Our regional training authority is equipping robot cells at its technical colleges, where beginners drive small industrial robots and collisions are routine.
We invite designs for a pneumatic robot collision sensor with a tool changer and the valve module that runs both.

1. Quantity: 300 sets a year.
2. Robot side: flange ISO 9409-1-40-4-M6.
3. Tool side: our tools carry 60° dovetail plates, 42 × 52 mm over the wide face, 41.8 to 42.3 mm across in practice. Students swap them by hand without tools. An accidental touch must not release one.
4. The robot must also park and collect the tool side by itself, 500,000 times. Lost air, lost power or a program error outside the stand must not drop it.
5. Payload: 2 kg, centre of mass up to 100 mm beside the tool axis and 40 mm beyond the plate.
6. It gives way to knocks from the side, end-on and in twist. The sideways trip moment is adjustable from 5 to 18 N m. It then yields at least 4 mm and 4°, and resets to one position without tools.
7. The robot's stop circuit opens within 30 ms of a knock, and also on lost air or a broken wire. It protects equipment; fences protect people.
8. Two air lines to the tool: one switched, one with its pressure set by program.
9. Supply: 24 V DC, 17 W at most without the tool's own load; dry air at 6 bar, filtered to 5 micron.
10. On the wrist, without hoses and leads: 140 mm long, within 90 mm of the tool axis, 1.8 kg.
11. The module bolts to the front of a flat upright rail, 140 mm high and free above and behind, which we drill to your drawing. Room: 300 mm wide, 400 deep, 300 high.
12. Indoors, with workshop dust. College technicians replace wearing parts, using seals and fittings sold by several suppliers.

Bidders should have the usual shop of a robot-accessory maker: machining, sheet metal, printing and assembly, with suppliers for castings, mouldings, heat treatment, grinding, plating, anodising, springs, rubber and electronics.

## Design

**What the sensor must hold, and when it must let go**

The payload's centre can lie 100 mm beside the axis and 40 mm beyond the plate. If the yielding joint sits about 100 mm above the plate, the worst lever is √(100² + 141²) = 173 mm, and 2 kg asks 3.4 N m. The wrist below the joint will weigh about 1.2 kg with its centre some 45 mm down, which adds 0.5 N m. So 3.9 N m must hold in any attitude before the robot accelerates at all. The trip range of 5 to 18 N m lies just above that.

A preloaded spring could hold the joint. For 18 N m at a 22.5 mm lever it needs 800 N, and someone must reset it with a spanner inside the wrist for every tool. Its force also grows as the joint yields. Air is already there, a regulator sets it from the module, and it vanishes when the joint opens. I choose air.

**A seat that is also the valve**

A disc on the robot's stem presses up against a raised ring in the housing. The ring is both bearing and seal. A knock harder than the air's force opens it and vents the chamber. For 18 N m at 6 bar, the ring's radius must be at least (18,000 / 0.6π)^⅓ = 21.2 mm. I make the land 42 to 45 mm across. Its mean circle gives 1,486 mm², so 6 bar and a 36 N spring press with about 930 N. Rocking about the 22.5 mm edge takes 21 N m, and at 1 bar it takes 4.2 N m.

Three 5 mm balls at unequal angles sit in 100° cones in the disc and give one home position. In twist they climb their cones: 930 N × 26.5 mm × tan 40° = 21 N m without friction, about 28 with a coefficient of 0.15. The balls are bedded in epoxy while the seat is shut, so that seat and cones close together.

The disc has 4.5 mm to travel before it meets the cover. With a flat back its rim would touch at 4.9° of tilt. The back tapers from 4.5 to 3.3 mm, which moves that contact to about 6°. The disc is hardened O1 steel, ground. The housing is milled 7075 with a ground seat and hard anodising. A ring of open-cell foam, squeezed from 14 to 10 mm, keeps dust out of the opening and lets the air through.

The stop signal could come from a pressure switch on the module, but the whole hose would have to empty first. I put a loose 6 mm piston and a snap switch on an arm of the housing. At 1 bar the piston pushes with 28 mm² × 0.1 MPa = 2.8 N, so the switch must work below that. A plug that pointed outward would reach 104 mm from the axis. Turned sideways it stays within 81 mm.

The stem joins the robot adapter by two V-flanges and a split clamp ring. The adapter's M6 heads face the wrist, so it is bolted to the robot first. Two M2.5 screws at 0.6 N m pull with about 1,200 N each. Through the 15° flanges that becomes roughly 5,500 N, and hinging them open takes 5,500 N × 16.5 mm = 90 N m.

**Keeping the tool when the air fails**

The coupling goes below the sensor. The other way round, the sensor's air and signal would cross the coupling, and every tool would need its own sensor.

A piston drives a cam that pushes six 8 mm balls under a ring in the tool half. A straight cam would hold but leave play. A 20° wedge clamps, but can be pushed back. I use both: a straight land, then the wedge. In locking, 6 bar on the 36 mm piston plus the spring gives 640 N. With friction of 0.1 the faces close with 640 / tan 25.7° × tan 39.3° ≈ 1,090 N. Over the 31 mm to the edge that resists 34 N m, and the sensor yields at 25 N m of tilt at most. Without air a 31 N spring keeps the cam home. Even if the wedge slips, the balls stop on the land and the tool sinks about 0.26 mm.

Unlocking has 734 mm² × 0.6 MPa less 49 N of spring, so 390 N. Cam, ball sleeve and ring are case-hardened and ground. A 6 mm and a 5 mm guide pin let the halves meet one way only. Four air ways cross the face; two are piped and two plugged.

For hand changes, an eccentric with 2 mm of throw grips the dovetail. It holds itself on a true plate from a friction of about 0.08, and a torsion spring keeps turning it shut. It takes plates from 41.6 to 42.5 mm. A finger catch stops the lever at 50°. A true plate is then about 0.7 mm loose, but still caught by about 1 mm of undercut. For full release a finger must hold the catch out until the lever is past 50°. A catch that stayed where it was left would guard nothing once forgotten, so a torsion spring of 0.6 mm wire in its hub swings it back in as the lever closes. Wound 40° at rest and 65° with the catch out, it gives 12 to 20 N mm, or 0.7 to 1.2 N at the finger.

**Valves that fail the right way**

A flat panel for valves and control box would be 355 mm tall. Folded into an L it fits: valves in front, box on the shelf. At rest the lock valve locks, and a twin valve feeds the sensor through regulator and line switch. The proportional valve for the second tool line gets its enabling pilot from the lock line, so it works only while the lock line has air. The unlocking coil returns through the tool stand's switch, so no output alone can drop the tool.

Trip contact and line switch in series hold a stop relay. A knock, lost air or a broken wire releases it. Its second contact goes to a robot input and shows a welded relay whenever the sensor is vented. Five 4 mm tubes run to the wrist in three coils that follow its turning, and the two wrist cables run through one of them.

**Making and servicing 300 a year**

That volume doesn't repay casting dies. Bodies and plates are milled or turned from aluminium, most wearing pieces from steel or brass, and both brackets are laser-cut and bent. Valves, fittings, box, O-rings and drill bushes are catalogue items.

The sensor is built chamber upward: disc and stem, spring, plunger, cover. In the coupling the balls go in from inside, then piston, spring and interface plate. Its fittings go in before that plate, while a spanner has room. Worn guide bushes are driven out from below. The safety catch goes on with its spring's lower leg held 40° round in pliers.

**Check against the tender**

- Robot flange and dovetail plates: met; 41.6 to 42.5 mm across.
- Hand change: met. A 42.3 mm plate needs a friction of about 0.11 to stay locked, to be tested.
- Accidental touch: met with the catch in, and its spring puts it there. It drops in once the lever is within about 43° of its stop, and the widest plate, 42.3 mm, halts the lever at 37°. To be tested for jamming.
- Tool kept on lost air, lost power or program error: met once the stand's switch is wired in. A manual button on the lock valve would release it anywhere, so that valve is bought without one. Technicians can therefore free a tool only in the stand, with air and power on.
- 500,000 changes: to be tested. The lock spring sees about 650 MPa unlocked; 1 mm of spare stroke takes up wear.
- Payload: met at rest from about 2 bar, which trips at 7.5 N m against 3.9, or 4.2 about the seat's far edge with the tool slanting upward. That leaves about 0.8 g for acceleration; the pressure for faster moves must be worked out from the robot's data. At 1 bar the weight alone can trip it when the tool slants upward.
- Trip moment: met by calculation, 4.2 to 21 N m, and up to 25 toward a ball. 18 N m needs about 5.1 bar at the sensor.
- Yield: met, 4.5 mm or 5°, but not both at once.
- Reset: met without tools. A vented wrist that lies level sags, because the spring holds only 0.8 N m; it is put back by hand. The housing has its reset mark; the matching one on the robot adapter isn't in the model yet and must be added.
- Stop within 30 ms: to be tested, relay included. Lost air and broken wire: covered by the circuit, to be tested once the relay board's components are chosen. It is a single channel.
- Two tool air lines: met up to the tool half, where the tool's own fittings replace two plugs.
- 17 W: the valves take 15 W, which leaves 2 W for the relay board; to be measured. The line switch carries 50 mA, so the relay's coil may take 1.2 W at most.
- Wrist: met at 124 mm long and 81 mm from the axis, lever open. Mass is about 1.4 kg by estimate, to be weighed.
- Module: met, about 240 × 330 × 260 mm. Its screws sit 32 to 130 mm above the bracket's lower edge and its shelf at 152 mm, so it fits the 140 mm rail. The valve coils hang 37 mm below the bracket, so it can't stand on that edge.
- Dust and replaceable parts: collar to be tested in use; standard O-rings and fittings, met. For the rubber port bushes a second supplier must still be found.

design.py (build123d, millimetres) builds the pieces and their assembly, and ends with product, the parts list, where each made piece names the folder of its shop programs. Its other words: bodies: what moves as one, the first standing still; joins: how the copies of a body hold; joints: a tree, each at 0 in the pose drawn; after: joints that move first; holds_by: the pair that keeps a setting, or hand, or load; lifted: off the floor for this move; stops: copies that meet at the end of a range; followers: pushed along until they touch; springs: their two ends; cables: drawn only; order: each copy with the way it comes from, and how far; show: about six seconds of the product at work; stands: false if it is held, hung or bolted down; mounted: what a wall, door or bench holds; comes_out: pulls right out; hosted: borne by the machine named in part_of; part_of: the larger machine; yearly: how many are made in a year; spec: the ratings, loads, sizes and flows of such a product; turn: leaves its place by turning; drives: what moves each axis; tools: tool points with their payload. Part 1 of 4:

FILE: design.py
"""Pneumatic wrist collision sensor with tool coupling, quick-release clamp and valve module."""

from math import acos, atan2, cos, degrees, hypot, radians, sin, sqrt, tan

from build123d import *


UP = (Align.CENTER, Align.CENTER, Align.MIN)
DOWN = (Align.CENTER, Align.CENTER, Align.MAX)


def polar(r, angle):
    return r * cos(radians(angle)), r * sin(radians(angle))


def corners(x, y):
    return [(x, y), (-x, y), (-x, -y), (x, -y)]


# ---------------------------------------------------------------- threads and screws
PITCH = {2: 0.4, 2.5: 0.45, 3: 0.5, 4: 0.7, 5: 0.8, 6: 1}
CLEAR = {2: 2.4, 2.5: 2.7, 3: 3.4, 4: 4.5, 5: 5.5, 6: 6.6}
CBORE = {2.5: 5, 3: 6, 4: 8, 5: 10, 6: 10.8}
CSINK = {2: 4.48, 3: 6.72, 4: 8.96}  # ISO 10642
KEY = {2: 1.5, 2.5: 2, 3: 2.5, 4: 3, 5: 4, 6: 5}
CAP_HEAD = {2: 3.8, 2.5: 4.5, 3: 5.5, 4: 7, 5: 8.5}  # ISO 4762
BUTTON_HEAD = {3: (5.7, 1.65), 4: (7.6, 2.2), 5: (9.5, 2.75), 6: (10.5, 3.3)}  # ISO 7380
G18, G18_PITCH, G18_CORE = 9.73, 0.907, 8.8  # ISO 228 G1/8
POINT = tan(radians(20))  # height of a 140 degree drill point for each mm of radius
EDGE = 0.5  # edge break and lead-in
PRESS, RING_PRESS, BOND = 0.03, 0.06, 0.04  # interference of pins and of large steel rings in aluminium; play of a bonded seat
DOWEL_SEAT, DOWEL_SLIP = {3: 2.98, 4: 3.98}, {3: 3.03, 4: 4.03}  # reamed to grip an m6 dowel pin, and to slip over it

# ---------------------------------------------------------------- the wrist stack, from the floor up
LUG_H, BASE_T, CLAMP_H = 7, 7.5, 30
TOOL_PLATE_T, TOOL_HALF_T, ROBOT_HALF_T, INTERFACE_T = 7, 15, 27, 6
COVER_T, HOUSING_T, COLLAR_T, ADAPTER_T = 5, 16, 10, 6
Z_TOOL_HALF = CLAMP_H + TOOL_PLATE_T
Z_COUPLING = Z_TOOL_HALF + TOOL_HALF_T
Z_INTERFACE = Z_COUPLING + ROBOT_HALF_T
Z_COVER = Z_INTERFACE + INTERFACE_T
Z_HOUSING = Z_COVER + COVER_T
Z_COLLAR = Z_HOUSING + HOUSING_T
Z_ADAPTER = Z_COLLAR + COLLAR_T

# ---------------------------------------------------------------- sensor housing and cover (the arm lies along +x)
BODY_D = 83
ARM_ANGLE, ARM_END, ARM_W = -30, 50, 31
STROKE, TILT = 4.5, 5
TRIPPED = 2.5  # the lift at which the seat tilts fully and twists freely
CHAMBER_D, CHAMBER_H = 63, 12
SEAT_ID, SEAT_OD, SEAT_Z, SEAT_ROUND = 42, 47, 11, 1  # raised ring; its land ends in a rounded edge, on which the disc rolls in a tilt
GLAND_WIDE, GLAND_DEEP = 2, 1.15  # room for a 1.5 cord
RIM_R = 37
RIM_HOLES = [polar(RIM_R, 30 + 60 * k) for k in range(6)]
RIM_CBORE_H = 6.5
COVER_HOLES = [polar(RIM_R, 45 + 60 * k) for k in range(6)]
COVER_DOWELS = [polar(RIM_R, a) for a in (0, 135)]
COVER_THREAD = (3, 6.5, 8.5)  # size, thread depth, drill depth
HOME_BALL_D, HOME_R, HOME_ANGLES = 5, 26.5, (50, 155, 295)  # unequal angles give one home position
HOME_BALL_Z = CHAMBER_H + 0.3
HOME_BED_D = HOME_BALL_D + 0.3  # the balls set in epoxy while the disc lies on its seat, so that seat and cones close together
HOME_BALLS = [polar(HOME_R, a - ARM_ANGLE) for a in HOME_ANGLES]
PORT_ANGLE, PORT_OFFSETS, PORT_Z, PORT_FACE, PORT_SPOT_D = 187, (5.5, -5.5), 6.5, 40, 9.6
PORT_THREAD = (5, 6, 10)
MARK_ANGLE, MARK_W, MARK_DEEP, MARK_FROM, MARK_TOP = 120, 1, 0.3, 35, 7.5
TAP_ANGLES, TAP_Z, TAP_THREAD = (MARK_ANGLE, MARK_ANGLE + 180), 11.5, (4, 6, 10.5)  # plugged test taps
TAP_SPOT_D, TAP_FACE = 6, BODY_D / 2 - 0.4
SENSE_Z, SENSE_HOLE_D, SENSE_HOLE_END, SENSE_SEAL_D, SENSE_SEAL_DEEP = 8.5, 2.5, CHAMBER_D / 2 - 1, 8.5, 0.75
SWITCH_SCREW_Y, SWITCH_SCREW_Z, SWITCH_THREAD = 11.8, -2, (2.5, 6.5, 8)
SPIGOT_H, SPIGOT_PLAY = 2, 0.1
COVER_TOP, SPIGOT_R = COVER_T + SPIGOT_H, (CHAMBER_D - SPIGOT_PLAY) / 2
COVER_PROFILE = [(0, 0), (BODY_D / 2 - EDGE, 0), (BODY_D / 2, EDGE), (BODY_D / 2, COVER_T), (SPIGOT_R, COVER_T), (SPIGOT_R, COVER_TOP - EDGE), (SPIGOT_R - EDGE, COVER_TOP),
                 (0, COVER_TOP)]
Z_SEAT, Z_PIVOT = Z_HOUSING + SEAT_Z, Z_HOUSING + HOME_BALL_Z

# ---------------------------------------------------------------- disc, stem, plunger (z = 0 at the seat unless said)
DISC_D, DISC_T, DISC_RIM_T, DISC_FLAT_R = 61, 4.5, 3.3, 17
PILOT_D, PILOT_H = 15, 4.2
PILOT_R = PILOT_D / 2 - 0.02  # the stem has a pilot at each end, for the disc and for the adapter
DISC_SCREW_R = 11.75
DISC_SCREWS = [polar(DISC_SCREW_R, 90 * k) for k in range(4)]
DISC_DOWELS = [polar(DISC_SCREW_R, a) for a in (45, 210)]
DISC_DOWEL_D, DISC_DOWEL_DEEP = 3.1, 4.5
CONE_ANGLE, CONE_RELIEF_D, CONE_RELIEF_DEEP = 100, 1.5, 2.2
CONE_DEEP = HOME_BALL_D / 2 / sin(radians(CONE_ANGLE / 2)) - (HOME_BALL_Z - SEAT_Z)
CONE_R, CONES = CONE_DEEP * tan(radians(CONE_ANGLE / 2)), [polar(HOME_R, a) for a in HOME_ANGLES]
DISC_PROFILE = [(PILOT_D / 2, -DISC_T), (DISC_FLAT_R, -DISC_T), (DISC_D / 2, -DISC_RIM_T), (DISC_D / 2, -0.3), (DISC_D / 2 - 0.3, 0),
                (PILOT_D / 2 + EDGE, 0), (PILOT_D / 2, -EDGE)]
STEM_H, STEM_FOOT_R, STEM_FOOT_H, NECK_R, NECK_Z = 12.3, 18, 3, 14.5, 5
FLARE_R, FLARE_T, FLARE_ANGLE = 16.5, 1, 15
STEM_GROOVE_R, STEM_THREAD = 15.7, (3, 6.5, 8.5)
PLUNGER_BORE, PLUNGER_ROOF = 12, 11
ADAPTER_DOWEL, ADAPTER_DOWEL_DEEP = polar(11.5, -45), 4.5


def flare(r):
    """Thickness of a V-flange at radius r."""
    return FLARE_T + (FLARE_R - r) * tan(radians(FLARE_ANGLE))


STEM_TOP = STEM_H + SPIGOT_H
STEM_PROFILE = [(PLUNGER_BORE / 2 + 0.3, -PILOT_H), (PILOT_R - 0.3, -PILOT_H), (PILOT_R, 0.3 - PILOT_H), (PILOT_R, 0),
                (STEM_FOOT_R, 0), (STEM_FOOT_R, STEM_FOOT_H), (NECK_R, NECK_Z), (NECK_R, STEM_H - flare(NECK_R)), (FLARE_R, STEM_H - FLARE_T),
                (FLARE_R, STEM_H), (PILOT_R, STEM_H), (PILOT_R, STEM_TOP - 0.3), (PILOT_R - 0.3, STEM_TOP), (0, STEM_TOP),
                (0, PLUNGER_ROOF), (PLUNGER_BORE / 2, PLUNGER_ROOF), (PLUNGER_BORE / 2, 0.3 - PILOT_H)]
# the plunger's nose is part of a sphere about z = 0, which lies level with the home balls
DOME_R, DOME_D, PLUNGER_R, PLUNGER_FROM, PLUNGER_TO = Z_PIVOT - Z_COVER - COVER_TOP, 5, PLUNGER_BORE / 2 - 0.04, -9.2, 4.8
PLUNGER_POCKET_D, PLUNGER_FLOOR, PLUNGER_VENT_D, PLUNGER_VENT_R = 9.6, -7.8, 1.2, 3.4
PLUNGER_PROFILE = [(0, -DOME_R), (DOME_D / 2, -sqrt(DOME_R ** 2 - DOME_D ** 2 / 4)), (DOME_D / 2, PLUNGER_FROM), (PLUNGER_R - EDGE, PLUNGER_FROM),
                   (PLUNGER_R, PLUNGER_FROM + EDGE), (PLUNGER_R, PLUNGER_TO - 0.3), (PLUNGER_R - 0.3, PLUNGER_TO), (PLUNGER_POCKET_D / 2 + 0.4, PLUNGER_TO),
                   (PLUNGER_POCKET_D / 2, PLUNGER_TO - 0.4), (PLUNGER_POCKET_D / 2, PLUNGER_FLOOR), (0, PLUNGER_FLOOR)]
# 36 N carry wrist and payload (32 N) with the tool pointing up; a level wrist that has been vented is put back by hand, mark to mark
RESET_SPRING = dict(wire=1.1, outer=9.2, active_coils=7, free_length=26.5, fitted_length=Z_SEAT + PLUNGER_ROOF - Z_PIVOT - PLUNGER_FLOOR)

# ---------------------------------------------------------------- robot adapter and clamp ring (z = 0 where stem and adapter meet)
Z_SPLIT = Z_SEAT + STEM_H
ADAPTER_D, ADAPTER_UNDER, ADAPTER_RIM = 53, Z_ADAPTER - Z_SPLIT, 1.5
ADAPTER_FACE = ADAPTER_UNDER + ADAPTER_T
FLANGE_D, FLANGE_R, FLANGE_PIN_D = 50, 20, 6  # ISO 9409-1-40-4-M6
FLANGE_SCREWS = [polar(FLANGE_R, 90 * k) for k in range(4)]
FLANGE_PIN = polar(FLANGE_R, 135)
FLANGE_SEAT = ADAPTER_UNDER + 3.5
ADAPTER_PROFILE = [(0, SPIGOT_H + 0.2), (PILOT_D / 2, SPIGOT_H + 0.2), (PILOT_D / 2, EDGE), (PILOT_D / 2 + EDGE, 0),
                   (FLARE_R, 0), (FLARE_R, FLARE_T), (NECK_R, flare(NECK_R)), (NECK_R, ADAPTER_UNDER), (ADAPTER_D / 2, ADAPTER_UNDER),
                   (ADAPTER_D / 2, ADAPTER_FACE + ADAPTER_RIM - 0.3), (ADAPTER_D / 2 - 0.3, ADAPTER_FACE + ADAPTER_RIM),
                   (FLANGE_D / 2 + 0.3, ADAPTER_FACE + ADAPTER_RIM), (FLANGE_D / 2, ADAPTER_FACE + ADAPTER_RIM - 0.3), (FLANGE_D / 2, ADAPTER_FACE), (0, ADAPTER_FACE)]
RING_IR, RING_OR, RING_T, RING_GROOVE_R, RING_GAP, RING_EDGE = 14.9, 23, 4.8, 17, 1, 1
RING_SCREW_X, RING_SEAT_Y, RING_ANGLE = 19.6, 7, 45  # the screws are tightened to 0.6 N m
RING_PROFILE = [(RING_IR, -RING_T / 2), (RING_OR - RING_EDGE, -RING_T / 2), (RING_OR, RING_EDGE - RING_T / 2), (RING_OR, RING_T / 2 - RING_EDGE),
                (RING_OR - RING_EDGE, RING_T / 2), (RING_IR, RING_T / 2), (RING_IR, flare(RING_IR)), (RING_GROOVE_R, flare(RING_GROOVE_R)),
                (RING_GROOVE_R, -flare(RING_GROOVE_R)), (RING_IR, -flare(RING_IR))]
COLLAR_OD, COLLAR_ID, COLLAR_FREE = 52.5, 44.5, 14  # open-cell foam, squeezed 29% between housing and adapter
COLLAR_SQUEEZE = (COLLAR_FREE - COLLAR_T) / 2

# ---------------------------------------------------------------- pressure switch (x = 0 at the arm's end, z = 0 on the piston's axis)
SWITCH_FOOT_W, SWITCH_FOOT_L, SWITCH_NECK_W, SWITCH_NECK_X, SWITCH_L = 30.6, 3, 18, 9, 21
SWITCH_BOTTOM, SWITCH_TOP, LID_T = -5.5, 5, 2
SWITCH_OUTLINE = [(0, -SWITCH_FOOT_W / 2, 0), (SWITCH_FOOT_L, -SWITCH_FOOT_W / 2, 0), (SWITCH_NECK_X, -SWITCH_NECK_W / 2, 3.5), (SWITCH_L, -SWITCH_NECK_W / 2, 1),
                  (SWITCH_L, SWITCH_NECK_W / 2, 1), (SWITCH_NECK_X, SWITCH_NECK_W / 2, 3.5), (SWITCH_FOOT_L, SWITCH_FOOT_W / 2, 0), (0, SWITCH_FOOT_W / 2, 0)]
POCKET_FROM, POCKET_TO, POCKET_W, POCKET_R = 6, 19.5, 14, 2
SNAP_L, SNAP_H, SNAP_T, SNAP_X, SNAP_TRAVEL = 12.8, 6.5, 5.8, 7.5, 0.8  # ultra-subminiature snap switch
SNAP_SCREWS = [(SNAP_X + 5, y) for y in (3.25, -3.25)]
SNAP_TIP = SNAP_X - 1
SENSE_BORE, SENSE_PISTON_D, SENSE_PISTON_L, SENSE_PISTON_EDGE = 6, 5.97, 5, 0.6
SENSE_STROKE = 0.6  # a shoulder then takes the air's force off the switch and all but shuts the bleed
SENSE_FLOOR = SENSE_PISTON_L - SENSE_SEAL_DEEP + SENSE_STROKE
SWITCH_SEAT_X = 2.5
SNAP_TERMINALS, SNAP_TERMINAL_L = (0, -5.08), 3.4  # make and common; the side toward the plug has none
SIGNAL_X, SIGNAL_THREAD, SIGNAL_PITCH = 16, 6, 0.5
SIGNAL_REAR, SIGNAL_TAIL_END, SIGNAL_TAILS = -2.3, -5.3, [polar(1.3, 120 * k) for k in range(3)]  # solder tails
LID_SCREW, LID_THREAD = (3, 8.2), (2, 3.8, 5)
LID_PAD_FROM, LID_PAD_H, LID_PAD_PLAY, LID_VENT, LID_VENT_D = 15, 1, 0.1, (17, -3), 1

# ---------------------------------------------------------------- tool coupling (z = 0 at the coupling face unless said)
COUPLING_W, COUPLING_FLAT, COUPLING_R = 62, 36, 1.5
SEAM_Z, SEAM_W, SEAM_DEEP = 17.5, 0.5, 0.3
CORNER_FACE = (COUPLING_W + COUPLING_FLAT) / 2 / sqrt(2)
CYLINDER_D, ROD_BORE, LOCK_STROKE, LOCK_SPARE = 36, 19, 6, 1  # the spare stroke lets the wedge take up tolerance and wear
CYLINDER_LEAD, CAP_SPIGOT_H = 30, 3  # the mouth's lead-in closes the piston's O-ring, and the cap's spigot centres in the bore beyond it
SLEEVE_D, SLEEVE_SEAT_H, SLEEVE_TOP, NOSE_D, NOSE_L = 30, 5, 8, 29.9, 13.2
LOCK_BALL_D, LOCK_BALL_Z, LOCK_ANGLES = 8, -7.5, range(30, 360, 60)
BALL_POCKET_D, BALL_CONE_FROM, BALL_CONE = 8.2, 13.5, 14  # each pocket narrows in a cone, which keeps its ball captive and is never struck by it
BALL_MOUTH_D = BALL_POCKET_D - 2 * (NOSE_D / 2 - BALL_CONE_FROM) * tan(radians(BALL_CONE))
# the cam's lead draws the tool in, its straight land holds it when air is lost, and its wedge clamps the faces together;
# cam, balls and ring run in MoS2 grease
CAM_FREE_R, CAM_LAND_R, CAM_TOP_R, CAM_LAND, CAM_LEAD, CAM_WEDGE, CAM_BALL_Z = 6.9, 8.55, 9.4, (4.8, 6.5), 30, 20, 6.5
CAM_H, CAM_PILOT_D, CAM_PILOT_H, CAM_SEAT = 10, 8, 3, 7.5
CAM_POCKET_D, CAM_POCKET_R = 8.6, 0.8
RELIEF_R = 0.5  # round undercut at the shoulders of hardened pieces
CAM_PILOT_R = CAM_PILOT_D / 2 - 0.06
CAM_UNDERCUT = (CAM_PILOT_R, CAM_H + RELIEF_R)
SLEEVE_SEAT_R = (SLEEVE_D + RING_PRESS) / 2
SLEEVE_UNDERCUT = (SLEEVE_SEAT_R, SLEEVE_SEAT_H - RELIEF_R)
LOCK_BALL_R = CAM_LAND_R + (CAM_BALL_Z - CAM_LAND[1]) * tan(radians(CAM_WEDGE)) + LOCK_BALL_D / 2 / cos(radians(CAM_WEDGE))
Z_CAM = Z_COUPLING + LOCK_BALL_Z - CAM_BALL_Z
Z_PISTON = Z_CAM + CAM_H
SLEEVE_PROFILE = [(ROD_BORE / 2 + EDGE, -NOSE_L), (NOSE_D / 2 - 1, -NOSE_L), (NOSE_D / 2, 1 - NOSE_L), (NOSE_D / 2, -0.3), (SLEEVE_SEAT_R, 0),
                  (SLEEVE_SEAT_R, SLEEVE_SEAT_H), (CYLINDER_D / 2 - 0.2, SLEEVE_SEAT_H), (CYLINDER_D / 2 - 0.2, SLEEVE_TOP),
                  (ROD_BORE / 2 + EDGE, SLEEVE_TOP), (ROD_BORE / 2, SLEEVE_TOP - 1), (ROD_BORE / 2, EDGE - NOSE_L)]
CAM_PROFILE = [(CAM_POCKET_D / 2, 0), (CAM_FREE_R - 0.3, 0), (CAM_FREE_R, 0.3), (CAM_FREE_R, CAM_LAND[0] - (CAM_LAND_R - CAM_FREE_R) / tan(radians(CAM_LEAD))),
               *[(CAM_LAND_R, z) for z in CAM_LAND], (CAM_TOP_R, CAM_LAND[1] + (CAM_TOP_R - CAM_LAND_R) / tan(radians(CAM_WEDGE))), (CAM_TOP_R, CAM_H),
               (CAM_PILOT_R, CAM_H), (CAM_PILOT_R, CAM_H + CAM_PILOT_H - 0.3), (CAM_PILOT_R - 0.3, CAM_H + CAM_PILOT_H),
               (CLEAR[4] / 2, CAM_H + CAM_PILOT_H), (CLEAR[4] / 2, CAM_SEAT), (CAM_POCKET_D / 2, CAM_SEAT)]
ROD_R, ROD_L, HEAD_R, HEAD_FROM, HEAD_TO, PISTON_L, PISTON_BOSS_R = ROD_BORE / 2 - 0.04, Z_COUPLING + SLEEVE_TOP + LOCK_SPARE - Z_PISTON, CYLINDER_D / 2 - 0.05, 14, 20, 22, 11  # z = 0 at the rod's end
ROD_GROOVE, HEAD_GROOVE = (4, 2, 8.3), (17, 2.65, 16.35)  # middle, width, root radius
SPRING_POCKET_D, SPRING_SEAT, CAP_POCKET_H, PISTON_THREAD = 18, 15, 4, (4, 10.7, 12)
PISTON_PROFILE = [(0, CAM_PILOT_H + 0.2), (CAM_PILOT_D / 2, CAM_PILOT_H + 0.2), (CAM_PILOT_D / 2, 0), (ROD_R - EDGE, 0), (ROD_R, EDGE), (ROD_R, ROD_L),
                  (PISTON_BOSS_R, ROD_L), (PISTON_BOSS_R, HEAD_FROM), (HEAD_R - 0.3, HEAD_FROM), (HEAD_R, HEAD_FROM + 0.3), (HEAD_R, HEAD_TO - 0.3), (HEAD_R - 0.3, HEAD_TO),
                  (PISTON_BOSS_R, HEAD_TO), (PISTON_BOSS_R, PISTON_L), (SPRING_POCKET_D / 2, PISTON_L), (SPRING_POCKET_D / 2, SPRING_SEAT), (0, SPRING_SEAT)]
# 31 N keep the cam home without air; unlocked, the spring bears 49 N and 650 MPa, which it stands for millions of strokes
LOCK_SPRING = dict(wire=1.5, outer=17, active_coils=4.5, free_length=30, fitted_length=Z_INTERFACE + CAP_POCKET_H - Z_PISTON - SPRING_SEAT)
RACE_BORE, RACE_RELIEF, RACE_SEAT_D, RACE_FLANGE_D, RACE_SEAT_H, RACE_PILOT_H = 30.1, 34.6, 37, 42, 5, 1
RACE_CONE = LOCK_BALL_R + LOCK_BALL_Z + LOCK_BALL_D / 2 * sqrt(2)  # r + z along the 45 degree cone that the balls bear on
RACE_BOTTOM, RACE_SEAT_R = -TOOL_HALF_T - RACE_PILOT_H, (RACE_SEAT_D + RING_PRESS) / 2
RACE_PROFILE = [(RACE_RELIEF / 2, RACE_BOTTOM), (RACE_FLANGE_D / 2 - 0.3, RACE_BOTTOM), (RACE_FLANGE_D / 2, RACE_BOTTOM + 0.3), (RACE_FLANGE_D / 2, -RACE_SEAT_H),
                (RACE_SEAT_R, -RACE_SEAT_H), (RACE_SEAT_R, -0.7), (RACE_SEAT_D / 2 - EDGE, -0.2), (RACE_BORE / 2 + 1, -0.2),
                (RACE_BORE / 2, -1.2), (RACE_BORE / 2, RACE_CONE - RACE_BORE / 2), (RACE_RELIEF / 2, RACE_CONE - RACE_RELIEF / 2)]
RACE_UNDERCUT = (RACE_SEAT_R, RELIEF_R - RACE_SEAT_H)
RACE_ROOM_D, RACE_ROOM_Z = RACE_FLANGE_D + 0.2, TOOL_PLATE_T - RACE_PILOT_H - 0.2
CAP_SCREWS, CAP_THREAD = corners(24, 10), (4, 7.5, 10)
INTERFACE_PROFILE = [(SPRING_POCKET_D / 2, -CAP_SPIGOT_H), ((CYLINDER_D - SPIGOT_PLAY) / 2 - EDGE, -CAP_SPIGOT_H), ((CYLINDER_D - SPIGOT_PLAY) / 2, EDGE - CAP_SPIGOT_H),
                     ((CYLINDER_D - SPIGOT_PLAY) / 2, 0), (BODY_D / 2 - EDGE, 0), (BODY_D / 2, EDGE), (BODY_D / 2, INTERFACE_T - 0.3), (BODY_D / 2 - 0.3, INTERFACE_T),
                     (0, INTERFACE_T), (0, CAP_POCKET_H), (SPRING_POCKET_D / 2, CAP_POCKET_H)]
INTERFACE_HOLES = [polar(RIM_R, 60 * k) for k in range(6)]
INTERFACE_DOWELS = [polar(RIM_R, a + ARM_ANGLE) for a in (0, 135)]
LOCK_PORTS = [(135, 22), (45, 9.5)]  # lock and unlock: direction, height
LOCK_PORT_THREAD, ORIFICE_D = (5, 5.5, 8), 2
AIR_X, AIR_Y, AIR_Z, AIR_D, AIR_THREAD = 11, 23.5, 11, 3, (5, 5.5, 9)
AIR_WAYS = corners(AIR_X, AIR_Y)
BUSH_D, BUSH_BORE, BUSH_H, BUSH_POCKET = 7, 3.5, 5, 4.4
BUSH_ROOM_D, BUSH_ROOM_H = 9.5, 2.2  # the squeezed rubber swells into this, and fills 78% of the pocket round its bore
# pins of unequal size let the tool half on one way only; they run in press-fit bushes DIN 179
GUIDE_D, SMALL_GUIDE_D, GUIDE_ROOT, GUIDE_L, GUIDE_PLAY, GUIDE_SUNK = 6, 5, 7, 8, 0.04, 0.2
GUIDES = {GUIDE_D: ((20, -20), 10, 10), SMALL_GUIDE_D: ((-20, 20), 8, 8)}  # place, and the bush's diameter and length
GUIDE_SEAT_UNDER = 0.02  # the seats are reamed under size, so that warm aluminium still grips the n6 bushes


def guide_profile(d):
    shank, root = (d - GUIDE_PLAY) / 2, (d + PRESS) / 2
    return [(0, -GUIDE_L), (d / 2 - 1.2, -GUIDE_L), (shank, 3 - GUIDE_L), (shank, -0.3), (root, 0), (root, GUIDE_ROOT - EDGE), (d / 2 - 0.3, GUIDE_ROOT), (0, GUIDE_ROOT)]


BOSS_D, BOSS_L, BOSS_SEAT, BOSS_GROOVE, BOSS_THREAD = 12, 14, 10.5, (10.5, 1.5, 5), (3, 6.5, 8.5)
BOSS_PROFILE = [(CLEAR[3] / 2, 0), (BOSS_D / 2, 0), (BOSS_D / 2, BOSS_L - EDGE), (BOSS_D / 2 - EDGE, BOSS_L), (CBORE[3] / 2, BOSS_L), (CBORE[3] / 2, BOSS_SEAT), (CLEAR[3] / 2, BOSS_SEAT)]
TOOL_PORT_Z, HANGER_X = TOOL_HALF_T / 2, 27
HANGER_D, HANGER_L, HANGER_ROOT_D, HANGER_ROOT_L = 7, 14, 5, 6
HANGER_PROFILE = [(0, -HANGER_ROOT_L), (HANGER_ROOT_D / 2 - 0.3, -HANGER_ROOT_L), ((HANGER_ROOT_D - BOND) / 2, EDGE - HANGER_ROOT_L), ((HANGER_ROOT_D - BOND) / 2, 0),
                  (HANGER_D / 2, 0), (HANGER_D / 2, HANGER_L - 1), (HANGER_D / 2 - 1, HANGER_L), (0, HANGER_L)]
TOOL_SCREWS, TOOL_CBORE_H = corners(25, 8), 4.5
BLOCK_L, BLOCK_W, BLOCK_H, HOOD_L, HOOD_W, HOOD_FROM, HOOD_TO = 24, 35, 26.5, 14, 18, 11, 25
BLOCK_SCREW_Y, BLOCK_SCREW_Z, BLOCK_SEAT_X, BLOCK_THREAD = 14, 10, 19, (4, 7.2, 9)
TOOL_BLOCK_THREAD = (4, 5, 6.5)  # both plain sides of the tool half take a tool's own contact block
CONTACT_X, CONTACT_D, CONTACT_ROOM_D, CONTACT_DEPTH, CONTACT_ROOM_H, CONTACT_PIN_R = 12.5, 20, 18, 10, 24, 5
CONTACT_KEY_D, CONTACT_KEY_Y, CONTACT_KEY_H = 2, 8.8, 2.5  # a peg on the insert clocks its pins
HOOD_Z, GROMMET_D, GROMMET_L, CONTACT_CABLE_D = (HOOD_FROM + HOOD_TO) / 2, 10, 18, 7

# ---------------------------------------------------------------- quick-release clamp
PLATE_W, PLATE_L, DOVETAIL = 42, 52, 60  # it takes a dovetail plate of 42 x 52 over its wide face
LEVER_AT, LEVER_SWING = (-7, 35), 90  # it opens outward
BASE_LEFT, BASE_RIGHT, BASE_FRONT, CLAMP_ROUND = -42, 41, -33, 1.5
BASE_OUTLINE = [(BASE_LEFT, BASE_FRONT, 12), (BASE_RIGHT, BASE_FRONT, 8), (BASE_RIGHT, 19, 7), (LEVER_AT[0], 53, 15), (BASE_LEFT, 29, 6)]
RAIL_X, RAIL_FROM, RAIL_TO = PLATE_L / 2 + 0.25, -2, 12  # the rails keep the plate from sliding along the dovetail
RAILS = [(-33, -RAIL_X), (RAIL_X, BASE_RIGHT)]
PEDESTAL_AT, PEDESTAL_D = (12, -8), 38
CLAMP_SCREWS, CLAMP_SEAT = [(PEDESTAL_AT[0], PEDESTAL_AT[1] + y) for y in (10, -10)], 15.5
CLAMP_DOWELS, CLAMP_DOWEL_DEEP = [tuple(a + b for a, b in zip(PEDESTAL_AT, polar(14, angle))) for angle in (150, 330)], 5
SHAFT_D, SHAFT_HEX, LEVER_HEX, SHIM_T, WASHER_GAP = 10, 6.95, 7, 0.5, 0.7  # the lever is screwed down on the journal's shoulder, and turns freely over its shim
Z_DECK = LUG_H + BASE_T
Z_LEVER = Z_DECK + WASHER_GAP
LEVER_T, HUB_R, LEVER_SEAT, LEVER_L = 13, 15, 8, 43
LEVER_SLOPE, LEVER_THROAT = 135, 19  # where the arm leaves the hub, and how far it runs from there
LEVER_KNEE = tuple(a + b for a, b in zip(polar(HUB_R, LEVER_SLOPE), polar(LEVER_THROAT, LEVER_SLOPE + 90)))
LEVER_ARM = [(0, 0, 0), (*polar(HUB_R, LEVER_SLOPE), 0), (*LEVER_KNEE, 20), (-LEVER_L, -5, 3), (-LEVER_L, -12, 3), (-22, -HUB_R, 30), (0, -HUB_R, 0)]
STOP_R, STOP_ANGLE, STOP_D, STOP_SLOT = 13, -60, 4, 4.1
STOP_AT = tuple(a + b for a, b in zip(LEVER_AT, polar(STOP_R, STOP_ANGLE)))
CLAMP_CAM_R, CLAMP_CAM_FLAT, CLAMP_CAM_TOP, CLAMP_CAM_THREAD = 12.5, 10, Z_LEVER + LEVER_SEAT - 0.3, (5, 9, 12)
CLAMP_CAM_AT, JOURNAL_D = (*polar(2, 255), 0), SHAFT_D - 0.06  # the eccentric locks itself, on a true plate 25 degrees before the stop
CLAMP_CAM_RIM_H, CLAMP_CAM_FACE_D, CLAMP_CAM_FACE_DEEP = 4, 14, 0.3
CLAMP_CAM_ROOT = CLAMP_CAM_R - (LUG_H - CLAMP_CAM_RIM_H) / tan(radians(DOVETAIL))
CLAMP_CAM_PROFILE = [(0, 0), (CLAMP_CAM_R - EDGE, 0), (CLAMP_CAM_R, EDGE), (CLAMP_CAM_R, CLAMP_CAM_RIM_H), (CLAMP_CAM_ROOT, LUG_H), (0, LUG_H)]
LUG_L, LUG_LIP_H, TAKE_UP = 23, 0.6, 0.4  # at the stop, cam and lugs stand so much closer than the plate is wide
LUG_ROOT = LEVER_AT[1] + CLAMP_CAM_AT[1] - CLAMP_CAM_ROOT - (PLATE_W - TAKE_UP)
LUG_LIP = LUG_ROOT + (LUG_H - LUG_LIP_H) / tan(radians(DOVETAIL))
# a torsion spring in the lever's hub keeps turning the cam into the plate (z = 0 on the deck)
TORSION_WIRE, TORSION_R, TORSION_COILS, TORSION_PITCH, TORSION_PRELOAD = 1.2, 9.5, 4, 1.4, 50
TORSION_FROM, TORSION_BEND, TORSION_LEG, TORSION_HOLE_D, TORSION_HOLE_DEEP = 1.8, 2.4, 2.5, 1.6, 3.5
TORSION_TO = TORSION_FROM + TORSION_COILS * TORSION_PITCH
TORSION_TIPS = [(-TORSION_R, way * TORSION_BEND, z + way * (TORSION_BEND + TORSION_LEG)) for way, z in ((-1, TORSION_FROM), (1, TORSION_TO))]  # in the deck, in the lever
TORSION_LEGS = [tip[:2] for tip in TORSION_TIPS]
TORSION_ROOM, TORSION_ROOM_H = (15, 23), TORSION_TO + TORSION_FROM - WASHER_GAP
# the safety catch stands in the lever's notch, and stops it at 50 degrees, before the cam's flat comes round; heel and tail stop on the pedestal
CATCH_REACH, CATCH_SWING, CATCH_SHOULDER = 28, 25, (5, 8)
CATCH_PLAY = 0.2
CATCH_AT, CATCH_T = (PEDESTAL_AT[0], PEDESTAL_AT[1] + CATCH_REACH), CATCH_SHOULDER[1] - CATCH_PLAY
CATCH_HUB_R, CATCH_ARM_W, CATCH_NOSE_W, CATCH_KNOB_R, CATCH_ROUND, CATCH_HEEL_L, CATCH_TAIL_L = 6.5, 5, 3.6, 3.5, 3, 11, 17


def to_pedestal(length, r):
    """The angle from the pedestal's middle at which an arm of the catch, with an end of that radius, lies against the pedestal."""
    return degrees(acos((CATCH_REACH ** 2 + length ** 2 - (PEDESTAL_D / 2 + r) ** 2) / (2 * CATCH_REACH * length)))


CATCH_NOSE = polar(12.4, 121)
CATCH_HEEL = polar(CATCH_HEEL_L, 270 - to_pedestal(CATCH_HEEL_L, CATCH_ARM_W / 2))
CATCH_TAIL = polar(CATCH_TAIL_L, 270 + to_pedestal(CATCH_TAIL_L, CATCH_KNOB_R) + CATCH_SWING)
# a light torsion spring in the catch's hub swings it in as the lever closes (z = 0 on the deck)
CATCH_WIRE, CATCH_COIL_R, CATCH_COILS, CATCH_PITCH, CATCH_PRELOAD = 0.6, 4, 3, 0.7, 40
CATCH_FROM, CATCH_BEND, CATCH_LEG, CATCH_LEG_HOLE_D, CATCH_LEG_HOLE_DEEP = 0.9, 1.2, 2.5, 1, 3.2
CATCH_TO = CATCH_FROM + CATCH_COILS * CATCH_PITCH
CATCH_TIPS = [(-CATCH_COIL_R, way * CATCH_BEND, z + way * (CATCH_BEND + CATCH_LEG)) for way, z in ((-1, CATCH_FROM), (1, CATCH_TO))]  # in the deck, in the catch
CATCH_LEGS = [tip[:2] for tip in CATCH_TIPS]
CATCH_ROOM_D, CATCH_ROOM_H = 9.6, CATCH_TO + CATCH_FROM - CATCH_PLAY

# ---------------------------------------------------------------- valve module (x right, y into the bracket, z up its face; 0 at the lower right corner)
BRACKET_W, BRACKET_H, SHELF_L, BRACKET_T, BRACKET_BEND = 160, 156, 199, 4, 4
WINDOW_W, WINDOW_FROM, WINDOW_TO, WINDOW_R = 116, 142, 70, 4
BRACKET_BOLTS = [(x, z) for x, zs in ((-10, (32, 92)), (10 - BRACKET_W, (70, 130))) for z in zs]  # the left pair stands above the manifold
MODULE_AT, MODULE_YAW = (-249, 26), 11
LEAN = degrees(atan2(BRACKET_H - BRACKET_T, SHELF_L - BRACKET_T))
MANIFOLD_AT, MANIFOLD_L, MANIFOLD_T, MANIFOLD_H = (-46, 0, 33), 103, 28, 56
GALLERY_Y, GALLERY_ZS, GALLERY_DEEP, GALLERY_THREAD = -12, (19, 0, -19), 88, 8  # exhaust, supply, exhaust
STATIONS, STATION_PORT_D, SPARE_X = (-26, -44), 4, -76
VALVE_SCREWS, VALVE_THREAD = [(-5.5, 14), (5.5, -14)], (3, 6.5, 8.5)
MANIFOLD_SCREWS, MANIFOLD_CBORE_H = [(x, z) for x in (-12, 5 - MANIFOLD_L) for z in (9.5, -9.5)], 7
BLANK_L, BLANK_H, BLANK_T, BLANK_R, BLANK_Z, BLANK_SCREWS, BLANK_SEAL_D = 32, 24, 3, 1.5, 5, [(-7, 9), (7, -3)], 9
VALVE_W, VALVE_T, VALVE_FROM, VALVE_TO, VALVE_PORTS, GASKET_T = 17.5, 35, -22, 23, (8, -8), 0.8
PROP_AT, PROP_L, PROP_T, PROP_H = (-44, 0, 121.5), 89, 55, 37
PROP_SCREWS, PROP_PORT_X, PROP_OUT_X, PROP_PORT_Y, PROP_PILOT = [(-15, 0), (-75, 0)], -53, -66, -30, (-46, -3)
SOLENOID_L, SOLENOID_W, SOLENOID_Y, DIN_X = 42, 36, -37, 25
REG_AT, REG_W = (-73.5, -80, 109), 25
REG_FOOT_Z, REG_BRACKET_W, REG_BRACKET_T, REG_BRACKET_H, REG_NECK_D, REG_SCREW_X, REG_SCREW_Z = 17, 40, 2, 15, 18, 14, 10
REG_WALL, REG_FOOT_R, REG_HOLE_D = -PROP_T - REG_AT[1], 15, REG_NECK_D + 0.5
GAUGE_D, GAUGE_FROM, GAUGE_TO = 27, 6, 17
NIPPLE_L, LINE_SWITCH_L, LINE_SWITCH_T = 26, 22, 16
BOX_AT, BOX_W, BOX_L, BOX_H, BOX_LID_H, BOX_WALL, BOX_R = (-78, 95, BRACKET_H), 150, 200, 58, 7, 3, 6
BOX_SCREWS, WASHER_T = [(x, y) for x in (-55, 55) for y in (-15, 80)], 0.8
BOX_POSTS = corners(BOX_W / 2 - 8, BOX_L / 2 - 8)
KNOCKOUTS = [(0, 29, 35), *[(x, z, 19) for x in (-41, 41) for z in (15, 41)]]  # along the wall, height, diameter
GLANDS, ROBOT_GLAND = [(y, z) for y in (24, 50, 76) for z in (44, 18)], (10, 31)
BOARD_AT, BOARD_W, BOARD_L, BOARD_T = (10, 25, 12), 70, 100, 1.6
BOARD_HOLES, BOARD_HOLE_D = corners(BOARD_W / 2 - 4.5, BOARD_L / 2 - 4.5), 3.2
POLE_PITCH = 3.5
TERMINALS = {"J4": (2, -35), "J5": (3, -24), "J3": (2, -13), "J6": (3, 0), "J2": (2, 13), "J7": (4, 28)}  # poles and place along the left edge, in the order of the glands
TERMINAL_X, ROBOT_TERMINAL_Y, ROBOT_POLES = 7 - BOARD_W / 2, BOARD_L / 2 - 7, 12
FITTING_HEX, FITTING_HEX_H, FITTING_THREAD_L = 8, 3.5, 4
BARREL = {4: 10.4, 6: 12.4}  # diameter of a push-in socket, by tube size
COMPACT, SMALL, LARGE = (4, 12.5, 13.5), (4, 15, 17), (6, 15, 20)  # elbows: tube, height of the knee, reach of the socket
RING_REACH = 2.4
PLUG_AT, PLUG_HEADING, PLUG_D = (-47, 146), -75, 26


# ================================================================ features
def section(profile):
    """Half the axial section of a turned piece, from (radius, z) corners."""
    with BuildSketch(Plane.XZ) as sketch:
        Polygon(*profile, align=None)
    return sketch.sketch


def rounded(outline, plane=Plane.XY):
    """A face from (x, y, corner radius) corners."""
    with BuildSketch(plane) as sketch:
        Polygon(*[c[:2] for c in outline], align=None)
        for x, y, r in outline:
            if r:
                fillet(sketch.vertices().sort_by_distance((x, y, 0))[0], r)
    return sketch.sketch


def groove(middle, width, root, out):
    return section([(root, middle - width / 2), (out, middle - width / 2), (out, middle + width / 2), (root, middle + width / 2)])


def undercut(r, z):
    with BuildSketch(Plane.XZ) as sketch:
        with Locations((r, z)):
            Circle(RELIEF_R)
    return sketch.sketch


def radial(angle, distance, z, offset=0):
    """A plane that faces outward at that angle; its x lies level and its y points up."""
    way, across = Vector(*polar(1, angle)), Vector(*polar(1, angle + 90))
    return Plane(way * distance + across * offset + (0, 0, z), x_dir=across, z_dir=way)


class Drilled(BasePartObject):
    """A blind hole that ends in the drill's point; with thread = (size, depth) its mouth is tapped."""

    def __init__(self, d, depth, thread=None):
        mouth = [(thread[0] / 2, 0), (thread[0] / 2, -thread[1]), (d / 2, -thread[1])] if thread else [(d / 2, 0)]
        wire = Wire.make_polygon([(r, 0, z) for r, z in [(0, 0), *mouth, (d / 2, -depth), (0, -depth - d / 2 * POINT)]])
        super().__init__(Solid.revolve(Face(wire), 360, Axis.Z), mode=Mode.SUBTRACT)


def core(size):
    return round((size - PITCH[size]) * 20) / 20


def tapped(size, thread, depth):
    Drilled(core(size), depth, (size, thread))


class Hexagon(BasePartObject):
    """A hexagonal prism from z = start to end."""

    def __init__(self, flats, start, end, mode=Mode.ADD):
        wire = Wire.make_polygon([(*polar(flats / sqrt(3), 60 * k), start) for k in range(6)])
        super().__init__(Solid.extrude(Face(wire), (0, 0, end - start)), mode=mode)


class Rod(BasePartObject):
    """A cylinder from z = start to end."""

    def __init__(self, d, start, end, mode=Mode.ADD):
        super().__init__(Solid.make_cylinder(d / 2, end - start, Plane.XY.offset(start)), mode=mode)


class Block(BasePartObject):
    """A box between two values of each of x, y and z."""

    def __init__(self, xs, ys, zs, mode=Mode.ADD):
        super().__init__(Solid.make_box(*(b - a for a, b in (xs, ys, zs)), Plane((xs[0], ys[0], zs[0]))), mode=mode)


def about(size):
    return -size / 2, size / 2


# ================================================================ sensor
def housing_outline():
    tangent = degrees(atan2(ARM_W / 2, ARM_END) + acos(BODY_D / 2 / hypot(ARM_END, ARM_W / 2)))
    with BuildSketch() as outline:
        with BuildLine():
            ThreePointArc(polar(BODY_D / 2, tangent), (-BODY_D / 2, 0), polar(BODY_D / 2, -tangent))
            Polyline(polar(BODY_D / 2, -tangent), (ARM_END, -ARM_W / 2), (ARM_END, ARM_W / 2), polar(BODY_D / 2, tangent))
        make_face()
    return outline.sketch


def make_housing():
    with BuildPart() as part:
        extrude(housing_outline(), HOUSING_T, dir=(0, 0, 1))
        chamfer(part.edges().group_by(Axis.Z)[-1], EDGE)
        # chamber, seat ring and stem opening
        revolve(section([(0, 0), (CHAMBER_D / 2 + GLAND_WIDE, 0), (CHAMBER_D / 2 + GLAND_WIDE, GLAND_DEEP), (CHAMBER_D / 2, GLAND_DEEP), (CHAMBER_D / 2, CHAMBER_H),
                         (SEAT_ID / 2, CHAMBER_H), (SEAT_ID / 2, HOUSING_T - EDGE), (SEAT_ID / 2 + EDGE, HOUSING_T), (0, HOUSING_T)]), Axis.Z, mode=Mode.SUBTRACT)
        revolve(rounded([(SEAT_ID / 2, SEAT_Z, 0), (SEAT_OD / 2, SEAT_Z, SEAT_ROUND), (SEAT_OD / 2, CHAMBER_H + 1, 0), (SEAT_ID / 2, CHAMBER_H + 1, 0)], Plane.XZ), Axis.Z)
        with Locations(*HOME_BALLS):
            Rod(HOME_BED_D, CHAMBER_H, HOME_BALL_Z + HOME_BED_D / 2, Mode.SUBTRACT)
        with Locations(*[(*p, HOUSING_T) for p in RIM_HOLES]):
            CounterBoreHole(CLEAR[3] / 2, CBORE[3] / 2, RIM_CBORE_H)
        with Locations(*[Plane((*p, 0), z_dir=(0, 0, -1)) for p in COVER_HOLES]):
            tapped(*COVER_THREAD)
        with Locations(*[radial(PORT_ANGLE, PORT_FACE, PORT_Z, offset) for offset in PORT_OFFSETS]):
            Rod(PORT_SPOT_D, 0, 3, Mode.SUBTRACT)
            tapped(*PORT_THREAD)
        with Locations(*[radial(a, TAP_FACE, TAP_Z) for a in TAP_ANGLES]):
            Rod(TAP_SPOT_D, 0, 1, Mode.SUBTRACT)
            tapped(*TAP_THREAD)
        with Locations(radial(0, ARM_END, SENSE_Z)):
            Rod(SENSE_SEAL_D, -SENSE_SEAL_DEEP, 0, Mode.SUBTRACT)
            Drilled(SENSE_HOLE_D, ARM_END - SENSE_HOLE_END)
            with Locations(*[(y, SWITCH_SCREW_Z) for y in (SWITCH_SCREW_Y, -SWITCH_SCREW_Y)]):
                tapped(*SWITCH_THREAD)
        # reset marks
        with BuildSketch(Plane.XY.offset(HOUSING_T).rotated((0, 0, MARK_ANGLE))):
            SlotCenterPoint((BODY_D / 2, 0), (MARK_FROM, 0), MARK_W)
        with BuildSketch(radial(MARK_ANGLE, BODY_D / 2, 0)):
            SlotCenterPoint((0, 0), (0, MARK_TOP), MARK_W)
        extrude(amount=-MARK_DEEP, mode=Mode.SUBTRACT)
    return part.part


def make_cover():
    with BuildPart() as part:
        revolve(section(COVER_PROFILE), Axis.Z)
        with Locations(*RIM_HOLES):
            Hole(CLEAR[3] / 2)
        with Locations(*COVER_DOWELS):
            Hole(DOWEL_SEAT[3] / 2)
        with Locations(*[Plane((*p, 0), z_dir=(0, 0, -1)) for p in COVER_HOLES]):
            CounterSinkHole(CLEAR[3] / 2, CSINK[3] / 2, counter_sink_angle=90)
    return part.part


def make_disc():
    with BuildPart() as part:
        revolve(section(DISC_PROFILE), Axis.Z)
        with Locations(*CONES):
            Cone(0, CONE_R, CONE_DEEP, align=DOWN, mode=Mode.SUBTRACT)
            Drilled(CONE_RELIEF_D, CONE_RELIEF_DEEP)
        with Locations(*[Plane((*p, -DISC_T), z_dir=(0, 0, -1)) for p in DISC_SCREWS]):
            CounterSinkHole(CLEAR[3] / 2, CSINK[3] / 2, counter_sink_angle=90)
        with Locations(*DISC_DOWELS):
            Hole(DISC_DOWEL_D / 2)
    return part.part


def make_stem():
    with BuildPart() as part:
        revolve(section(STEM_PROFILE), Axis.Z)
        revolve(groove(GLAND_DEEP / 2, GLAND_DEEP, STEM_GROOVE_R - GLAND_WIDE / 2, STEM_GROOVE_R + GLAND_WIDE / 2), Axis.Z, mode=Mode.SUBTRACT)
        with Locations(*[Plane((*p, 0), z_dir=(0, 0, -1)) for p in DISC_SCREWS]):
            tapped(*STEM_THREAD)
        with Locations(*[Plane((*p, 0), z_dir=(0, 0, -1)) for p in DISC_DOWELS]):
            Drilled(DOWEL_SEAT[3], DISC_DOWEL_DEEP + 1)
        with Locations((*ADAPTER_DOWEL, STEM_H)):
            Drilled(DOWEL_SLIP[4], ADAPTER_DOWEL_DEEP + 1)
    return part.part


def make_plunger():
    """The reset spring's cup. Its greased nose skids on the cover, so that it guides nothing and the disc rocks, slides and twists freely"""
    with BuildPart() as part:
        with BuildSketch(Plane.XZ):
            with BuildLine():
                RadiusArc(*PLUNGER_PROFILE[:2], -DOME_R)
                Polyline(*PLUNGER_PROFILE[1:], PLUNGER_PROFILE[0])
            make_face()
        revolve(axis=Axis.Z)
        with Locations((PLUNGER_VENT_R, 0)):
            Rod(PLUNGER_VENT_D, PLUNGER_FROM, PLUNGER_FLOOR, Mode.SUBTRACT)
    return part.part


def make_spring(wire, outer, fitted_length, **_):
    with BuildPart() as part:
        Rod(outer, 0, fitted_length)
        Hole(outer / 2 - wire)
    return part.part


def make_reset_spring():
    return make_spring(**RESET_SPRING)


def make_adapter():
    with BuildPart() as part:
        revolve(section(ADAPTER_PROFILE), Axis.Z)
        with Locations(*FLANGE_SCREWS):
            Rod(CBORE[6], 0, FLANGE_SEAT, Mode.SUBTRACT)
            Hole(CLEAR[6] / 2)
        with Locations(FLANGE_PIN):
            Hole(FLANGE_PIN_D / 2)
        with Locations(ADAPTER_DOWEL):
            Hole(DOWEL_SEAT[4] / 2)
    return part.part


def make_clamp_half():
    with BuildPart() as part:
        revolve(section(RING_PROFILE), Axis.Z)
        split(bisect_by=Plane((0, RING_GAP / 2, 0), z_dir=(0, 1, 0)))
        with Locations(Plane((RING_SCREW_X, 0, 0), z_dir=(0, 1, 0))):
            Rod(CBORE[2.5], RING_SEAT_Y, RING_OR, Mode.SUBTRACT)
            Hole(CLEAR[2.5] / 2)
        with Locations(Plane((-RING_SCREW_X, 0, 0), z_dir=(0, 1, 0))):
            Hole(2.5 / 2)
    return part.part


def make_collar():
    with BuildPart() as part:
        Rod(COLLAR_OD, 0, COLLAR_FREE)
        Hole(COLLAR_ID / 2)
    return part.part


def make_switch_housing():
    with BuildPart() as part:
        extrude(rounded(SWITCH_OUTLINE, Plane.XY.offset(SWITCH_BOTTOM)), SWITCH_TOP - SWITCH_BOTTOM)
        with BuildSketch(Plane.XY.offset(SWITCH_TOP)):
            with Locations(((POCKET_FROM + POCKET_TO) / 2, 0)):
                RectangleRounded(POCKET_TO - POCKET_FROM, POCKET_W, POCKET_R)
        extrude(amount=-SWITCH_TOP - SNAP_T / 2, mode=Mode.SUBTRACT)
        with Locations(Plane.YZ):
            Rod(SENSE_BORE, 0, SENSE_FLOOR, Mode.SUBTRACT)
            Rod(CLEAR[3], 0, POCKET_FROM, Mode.SUBTRACT)
            with Locations(*[(y, SWITCH_SCREW_Z) for y in (SWITCH_SCREW_Y, -SWITCH_SCREW_Y)]):
                Rod(CLEAR[2.5], 0, SWITCH_SEAT_X, Mode.SUBTRACT)
                Rod(CBORE[2.5], SWITCH_SEAT_X, SWITCH_L, Mode.SUBTRACT)
        with Locations(Plane((SIGNAL_X, 0, 0), z_dir=(0, 1, 0))):
            Rod(SIGNAL_THREAD, POCKET_W / 2 - 1, SWITCH_NECK_W / 2, Mode.SUBTRACT)
        with Locations(*SNAP_SCREWS):
            Hole(2 / 2)
        with Locations((*LID_SCREW, SWITCH_TOP)):
            tapped(*LID_THREAD)
    return part.part


def lid_pad():
    """Sits in the pocket's end and keeps the lid from turning about its one screw"""
    with BuildSketch() as pad:
        with Locations(((LID_PAD_FROM + POCKET_TO - LID_PAD_PLAY) / 2, 0)):
            RectangleRounded(POCKET_TO - LID_PAD_PLAY - LID_PAD_FROM, POCKET_W - 2 * LID_PAD_PLAY, POCKET_R - 1.5 * LID_PAD_PLAY)
    return pad.sketch

def make_switch_lid():
    with BuildPart() as part:
        extrude(rounded(SWITCH_OUTLINE), LID_T)
        extrude(lid_pad(), -LID_PAD_H)
        with Locations((*LID_SCREW, LID_T)):
            CounterSinkHole(CLEAR[2] / 2, CSINK[2] / 2, counter_sink_angle=90)
        with Locations(LID_VENT):
            Hole(LID_VENT_D / 2)
    return part.part


def make_sensing_piston():
    with BuildPart() as part:
        Rod(SENSE_PISTON_D, 0, SENSE_PISTON_L)
        chamfer(part.edges().filter_by(GeomType.CIRCLE), SENSE_PISTON_EDGE)
        Hole(3 / 2)
    return part.part


# ================================================================ tool coupling
def make_interface_plate():
    with BuildPart() as part:
        revolve(section(INTERFACE_PROFILE), Axis.Z)
        with Locations(*INTERFACE_HOLES):
            Hole(3 / 2)
        with Locations(*INTERFACE_DOWELS):
            Hole(DOWEL_SLIP[3] / 2)
        with Locations(*[(*p, INTERFACE_T) for p in CAP_SCREWS]):
            CounterSinkHole(CLEAR[4] / 2, CSINK[4] / 2, counter_sink_angle=90)
    return part.part


def robot_half_outline():
    with BuildSketch() as outline:
        Rectangle(COUPLING_W, COUPLING_W)
        chamfer(outline.vertices(), (COUPLING_W - COUPLING_FLAT) / 2)
    return outline.sketch


def seam_root():
    return offset(robot_half_outline(), -SEAM_DEEP, kind=Kind.INTERSECTION, mode=Mode.PRIVATE)


def make_robot_half():
    seam = (robot_half_outline() - seam_root()).moved(Location((0, 0, SEAM_Z)))
    with BuildPart() as part:
        extrude(robot_half_outline(), ROBOT_HALF_T)
        extrude(seam, SEAM_W / 2, both=True, mode=Mode.SUBTRACT)
        # sleeve seat, cylinder and the gland of its cap
        Hole(SLEEVE_D / 2)
        Rod(CYLINDER_D, SLEEVE_SEAT_H, ROBOT_HALF_T, Mode.SUBTRACT)
        Rod(CYLINDER_D + 2 * GLAND_WIDE, ROBOT_HALF_T - GLAND_DEEP, ROBOT_HALF_T, Mode.SUBTRACT)
        with Locations((0, 0, ROBOT_HALF_T - GLAND_DEEP)):
            Cone(CYLINDER_D / 2, CYLINDER_D / 2 + EDGE, EDGE / tan(radians(CYLINDER_LEAD)), align=DOWN, mode=Mode.SUBTRACT)
        with Locations(*[(*p, ROBOT_HALF_T) for p in CAP_SCREWS]):
            tapped(*CAP_THREAD)
        with Locations(*[radial(a, CORNER_FACE, z) for a, z in LOCK_PORTS]):
            tapped(*LOCK_PORT_THREAD)
            Drilled(ORIFICE_D, CORNER_FACE - CYLINDER_D / 2 + 1)
        with Locations(*[radial(a, COUPLING_W / 2, AIR_Z) for a in (90, 270)]):
            tapped(*BOSS_THREAD)
            with Locations((AIR_X, 0), (-AIR_X, 0)):
                tapped(*AIR_THREAD)
        with Locations(*[Plane((*p, 0), z_dir=(0, 0, -1)) for p in AIR_WAYS]):
            Rod(BUSH_ROOM_D, -BUSH_ROOM_H, 0, Mode.SUBTRACT)
            Rod(BUSH_D, -BUSH_POCKET, 0, Mode.SUBTRACT)
            Drilled(AIR_D, AIR_Z)
        for d, (place, *_) in GUIDES.items():
            with Locations(Plane((*place, 0), z_dir=(0, 0, -1))):
                Drilled(d, GUIDE_ROOT + 1)
        with Locations(*[radial(0, COUPLING_W / 2, BLOCK_SCREW_Z, y) for y in (BLOCK_SCREW_Y, -BLOCK_SCREW_Y)]):
            tapped(*BLOCK_THREAD)
    return part.part


def make_ball_sleeve():
    with BuildPart() as part:
        revolve(section(SLEEVE_PROFILE) - undercut(*SLEEVE_UNDERCUT), Axis.Z)
        with Locations(*[radial(a, 0, LOCK_BALL_Z) for a in LOCK_ANGLES]):
            Rod(BALL_POCKET_D, 0, BALL_CONE_FROM, Mode.SUBTRACT)
        with Locations(*[radial(a, BALL_CONE_FROM, LOCK_BALL_Z) for a in LOCK_ANGLES]):
            Cone(BALL_POCKET_D / 2, BALL_MOUTH_D / 2, NOSE_D / 2 - BALL_CONE_FROM, align=UP, mode=Mode.SUBTRACT)
    return part.part


def make_lock_cam():
    with BuildPart() as part:
        revolve(section(CAM_PROFILE) - undercut(*CAM_UNDERCUT), Axis.Z)
        fillet(part.edges().filter_by(GeomType.CIRCLE).filter_by_position(Axis.Z, CAM_SEAT - 0.1, CAM_SEAT + 0.1).sort_by(SortBy.RADIUS)[-1], CAM_POCKET_R)
    return part.part


def make_lock_piston():
    with BuildPart() as part:
        revolve(section(PISTON_PROFILE), Axis.Z)
        for seal in (ROD_GROOVE, HEAD_GROOVE):
            revolve(groove(*seal, HEAD_R), Axis.Z, mode=Mode.SUBTRACT)
        with Locations(Plane(z_dir=(0, 0, -1), origin=(0, 0, 0))):
            tapped(*PISTON_THREAD)
    return part.part


def make_lock_spring():
    return make_spring(**LOCK_SPRING)


def make_lock_ring():
    with BuildPart() as part:
        revolve(section(RACE_PROFILE) - undercut(*RACE_UNDERCUT), Axis.Z)
    return part.part


def make_guide_pin():
    with BuildPart() as part:
        revolve(section(guide_profile(GUIDE_D)), Axis.Z)
    return part.part


def make_small_guide_pin():
    with BuildPart() as part:
        revolve(section(guide_profile(SMALL_GUIDE_D)), Axis.Z)
    return part.part


def make_docking_boss():
    with BuildPart() as part:
        revolve(section(BOSS_PROFILE), Axis.Z)
        revolve(groove(*BOSS_GROOVE, BOSS_D), Axis.Z, mode=Mode.SUBTRACT)
    return part.part


def make_hanger_pin():
    with BuildPart() as part:
        revolve(section(HANGER_PROFILE), Axis.Z)
    return part.part


def make_tool_half():
    """z = 0 on the underside."""
    with BuildPart() as part:
        with BuildSketch():
            RectangleRounded(COUPLING_W, COUPLING_W, COUPLING_R)
        extrude(amount=TOOL_HALF_T)
        Hole(RACE_SEAT_D / 2)
        Rod(RACE_ROOM_D, 0, TOOL_HALF_T - RACE_SEAT_H, Mode.SUBTRACT)
        with Locations(*[(*p, TOOL_HALF_T) for p in TOOL_SCREWS]):
            CounterBoreHole(CLEAR[4] / 2, CBORE[4] / 2, TOOL_CBORE_H)
        # a worn bush is driven out through the hole under its seat
        for d, (place, outside, length) in GUIDES.items():
            with Locations((*place, TOOL_HALF_T)):
                CounterBoreHole((d + 1) / 2, (outside - GUIDE_SEAT_UNDER) / 2, length + GUIDE_SUNK)
        with Locations(*[(*p, TOOL_HALF_T) for p in AIR_WAYS]):
            Drilled(AIR_D, TOOL_HALF_T - TOOL_PORT_Z)
        with Locations(*[radial(a, COUPLING_W / 2, TOOL_PORT_Z) for a in (90, 270)]):
            with Locations((AIR_X, 0), (-AIR_X, 0)):
                tapped(*AIR_THREAD)
            with Locations((HANGER_X, 0), (-HANGER_X, 0)):
                Drilled(HANGER_ROOT_D, HANGER_ROOT_L + 1)
        with Locations(*[radial(a, COUPLING_W / 2, TOOL_PORT_Z, y) for a in (0, 180) for y in (BLOCK_SCREW_Y, -BLOCK_SCREW_Y)]):
            tapped(*TOOL_BLOCK_THREAD)
    return part.part
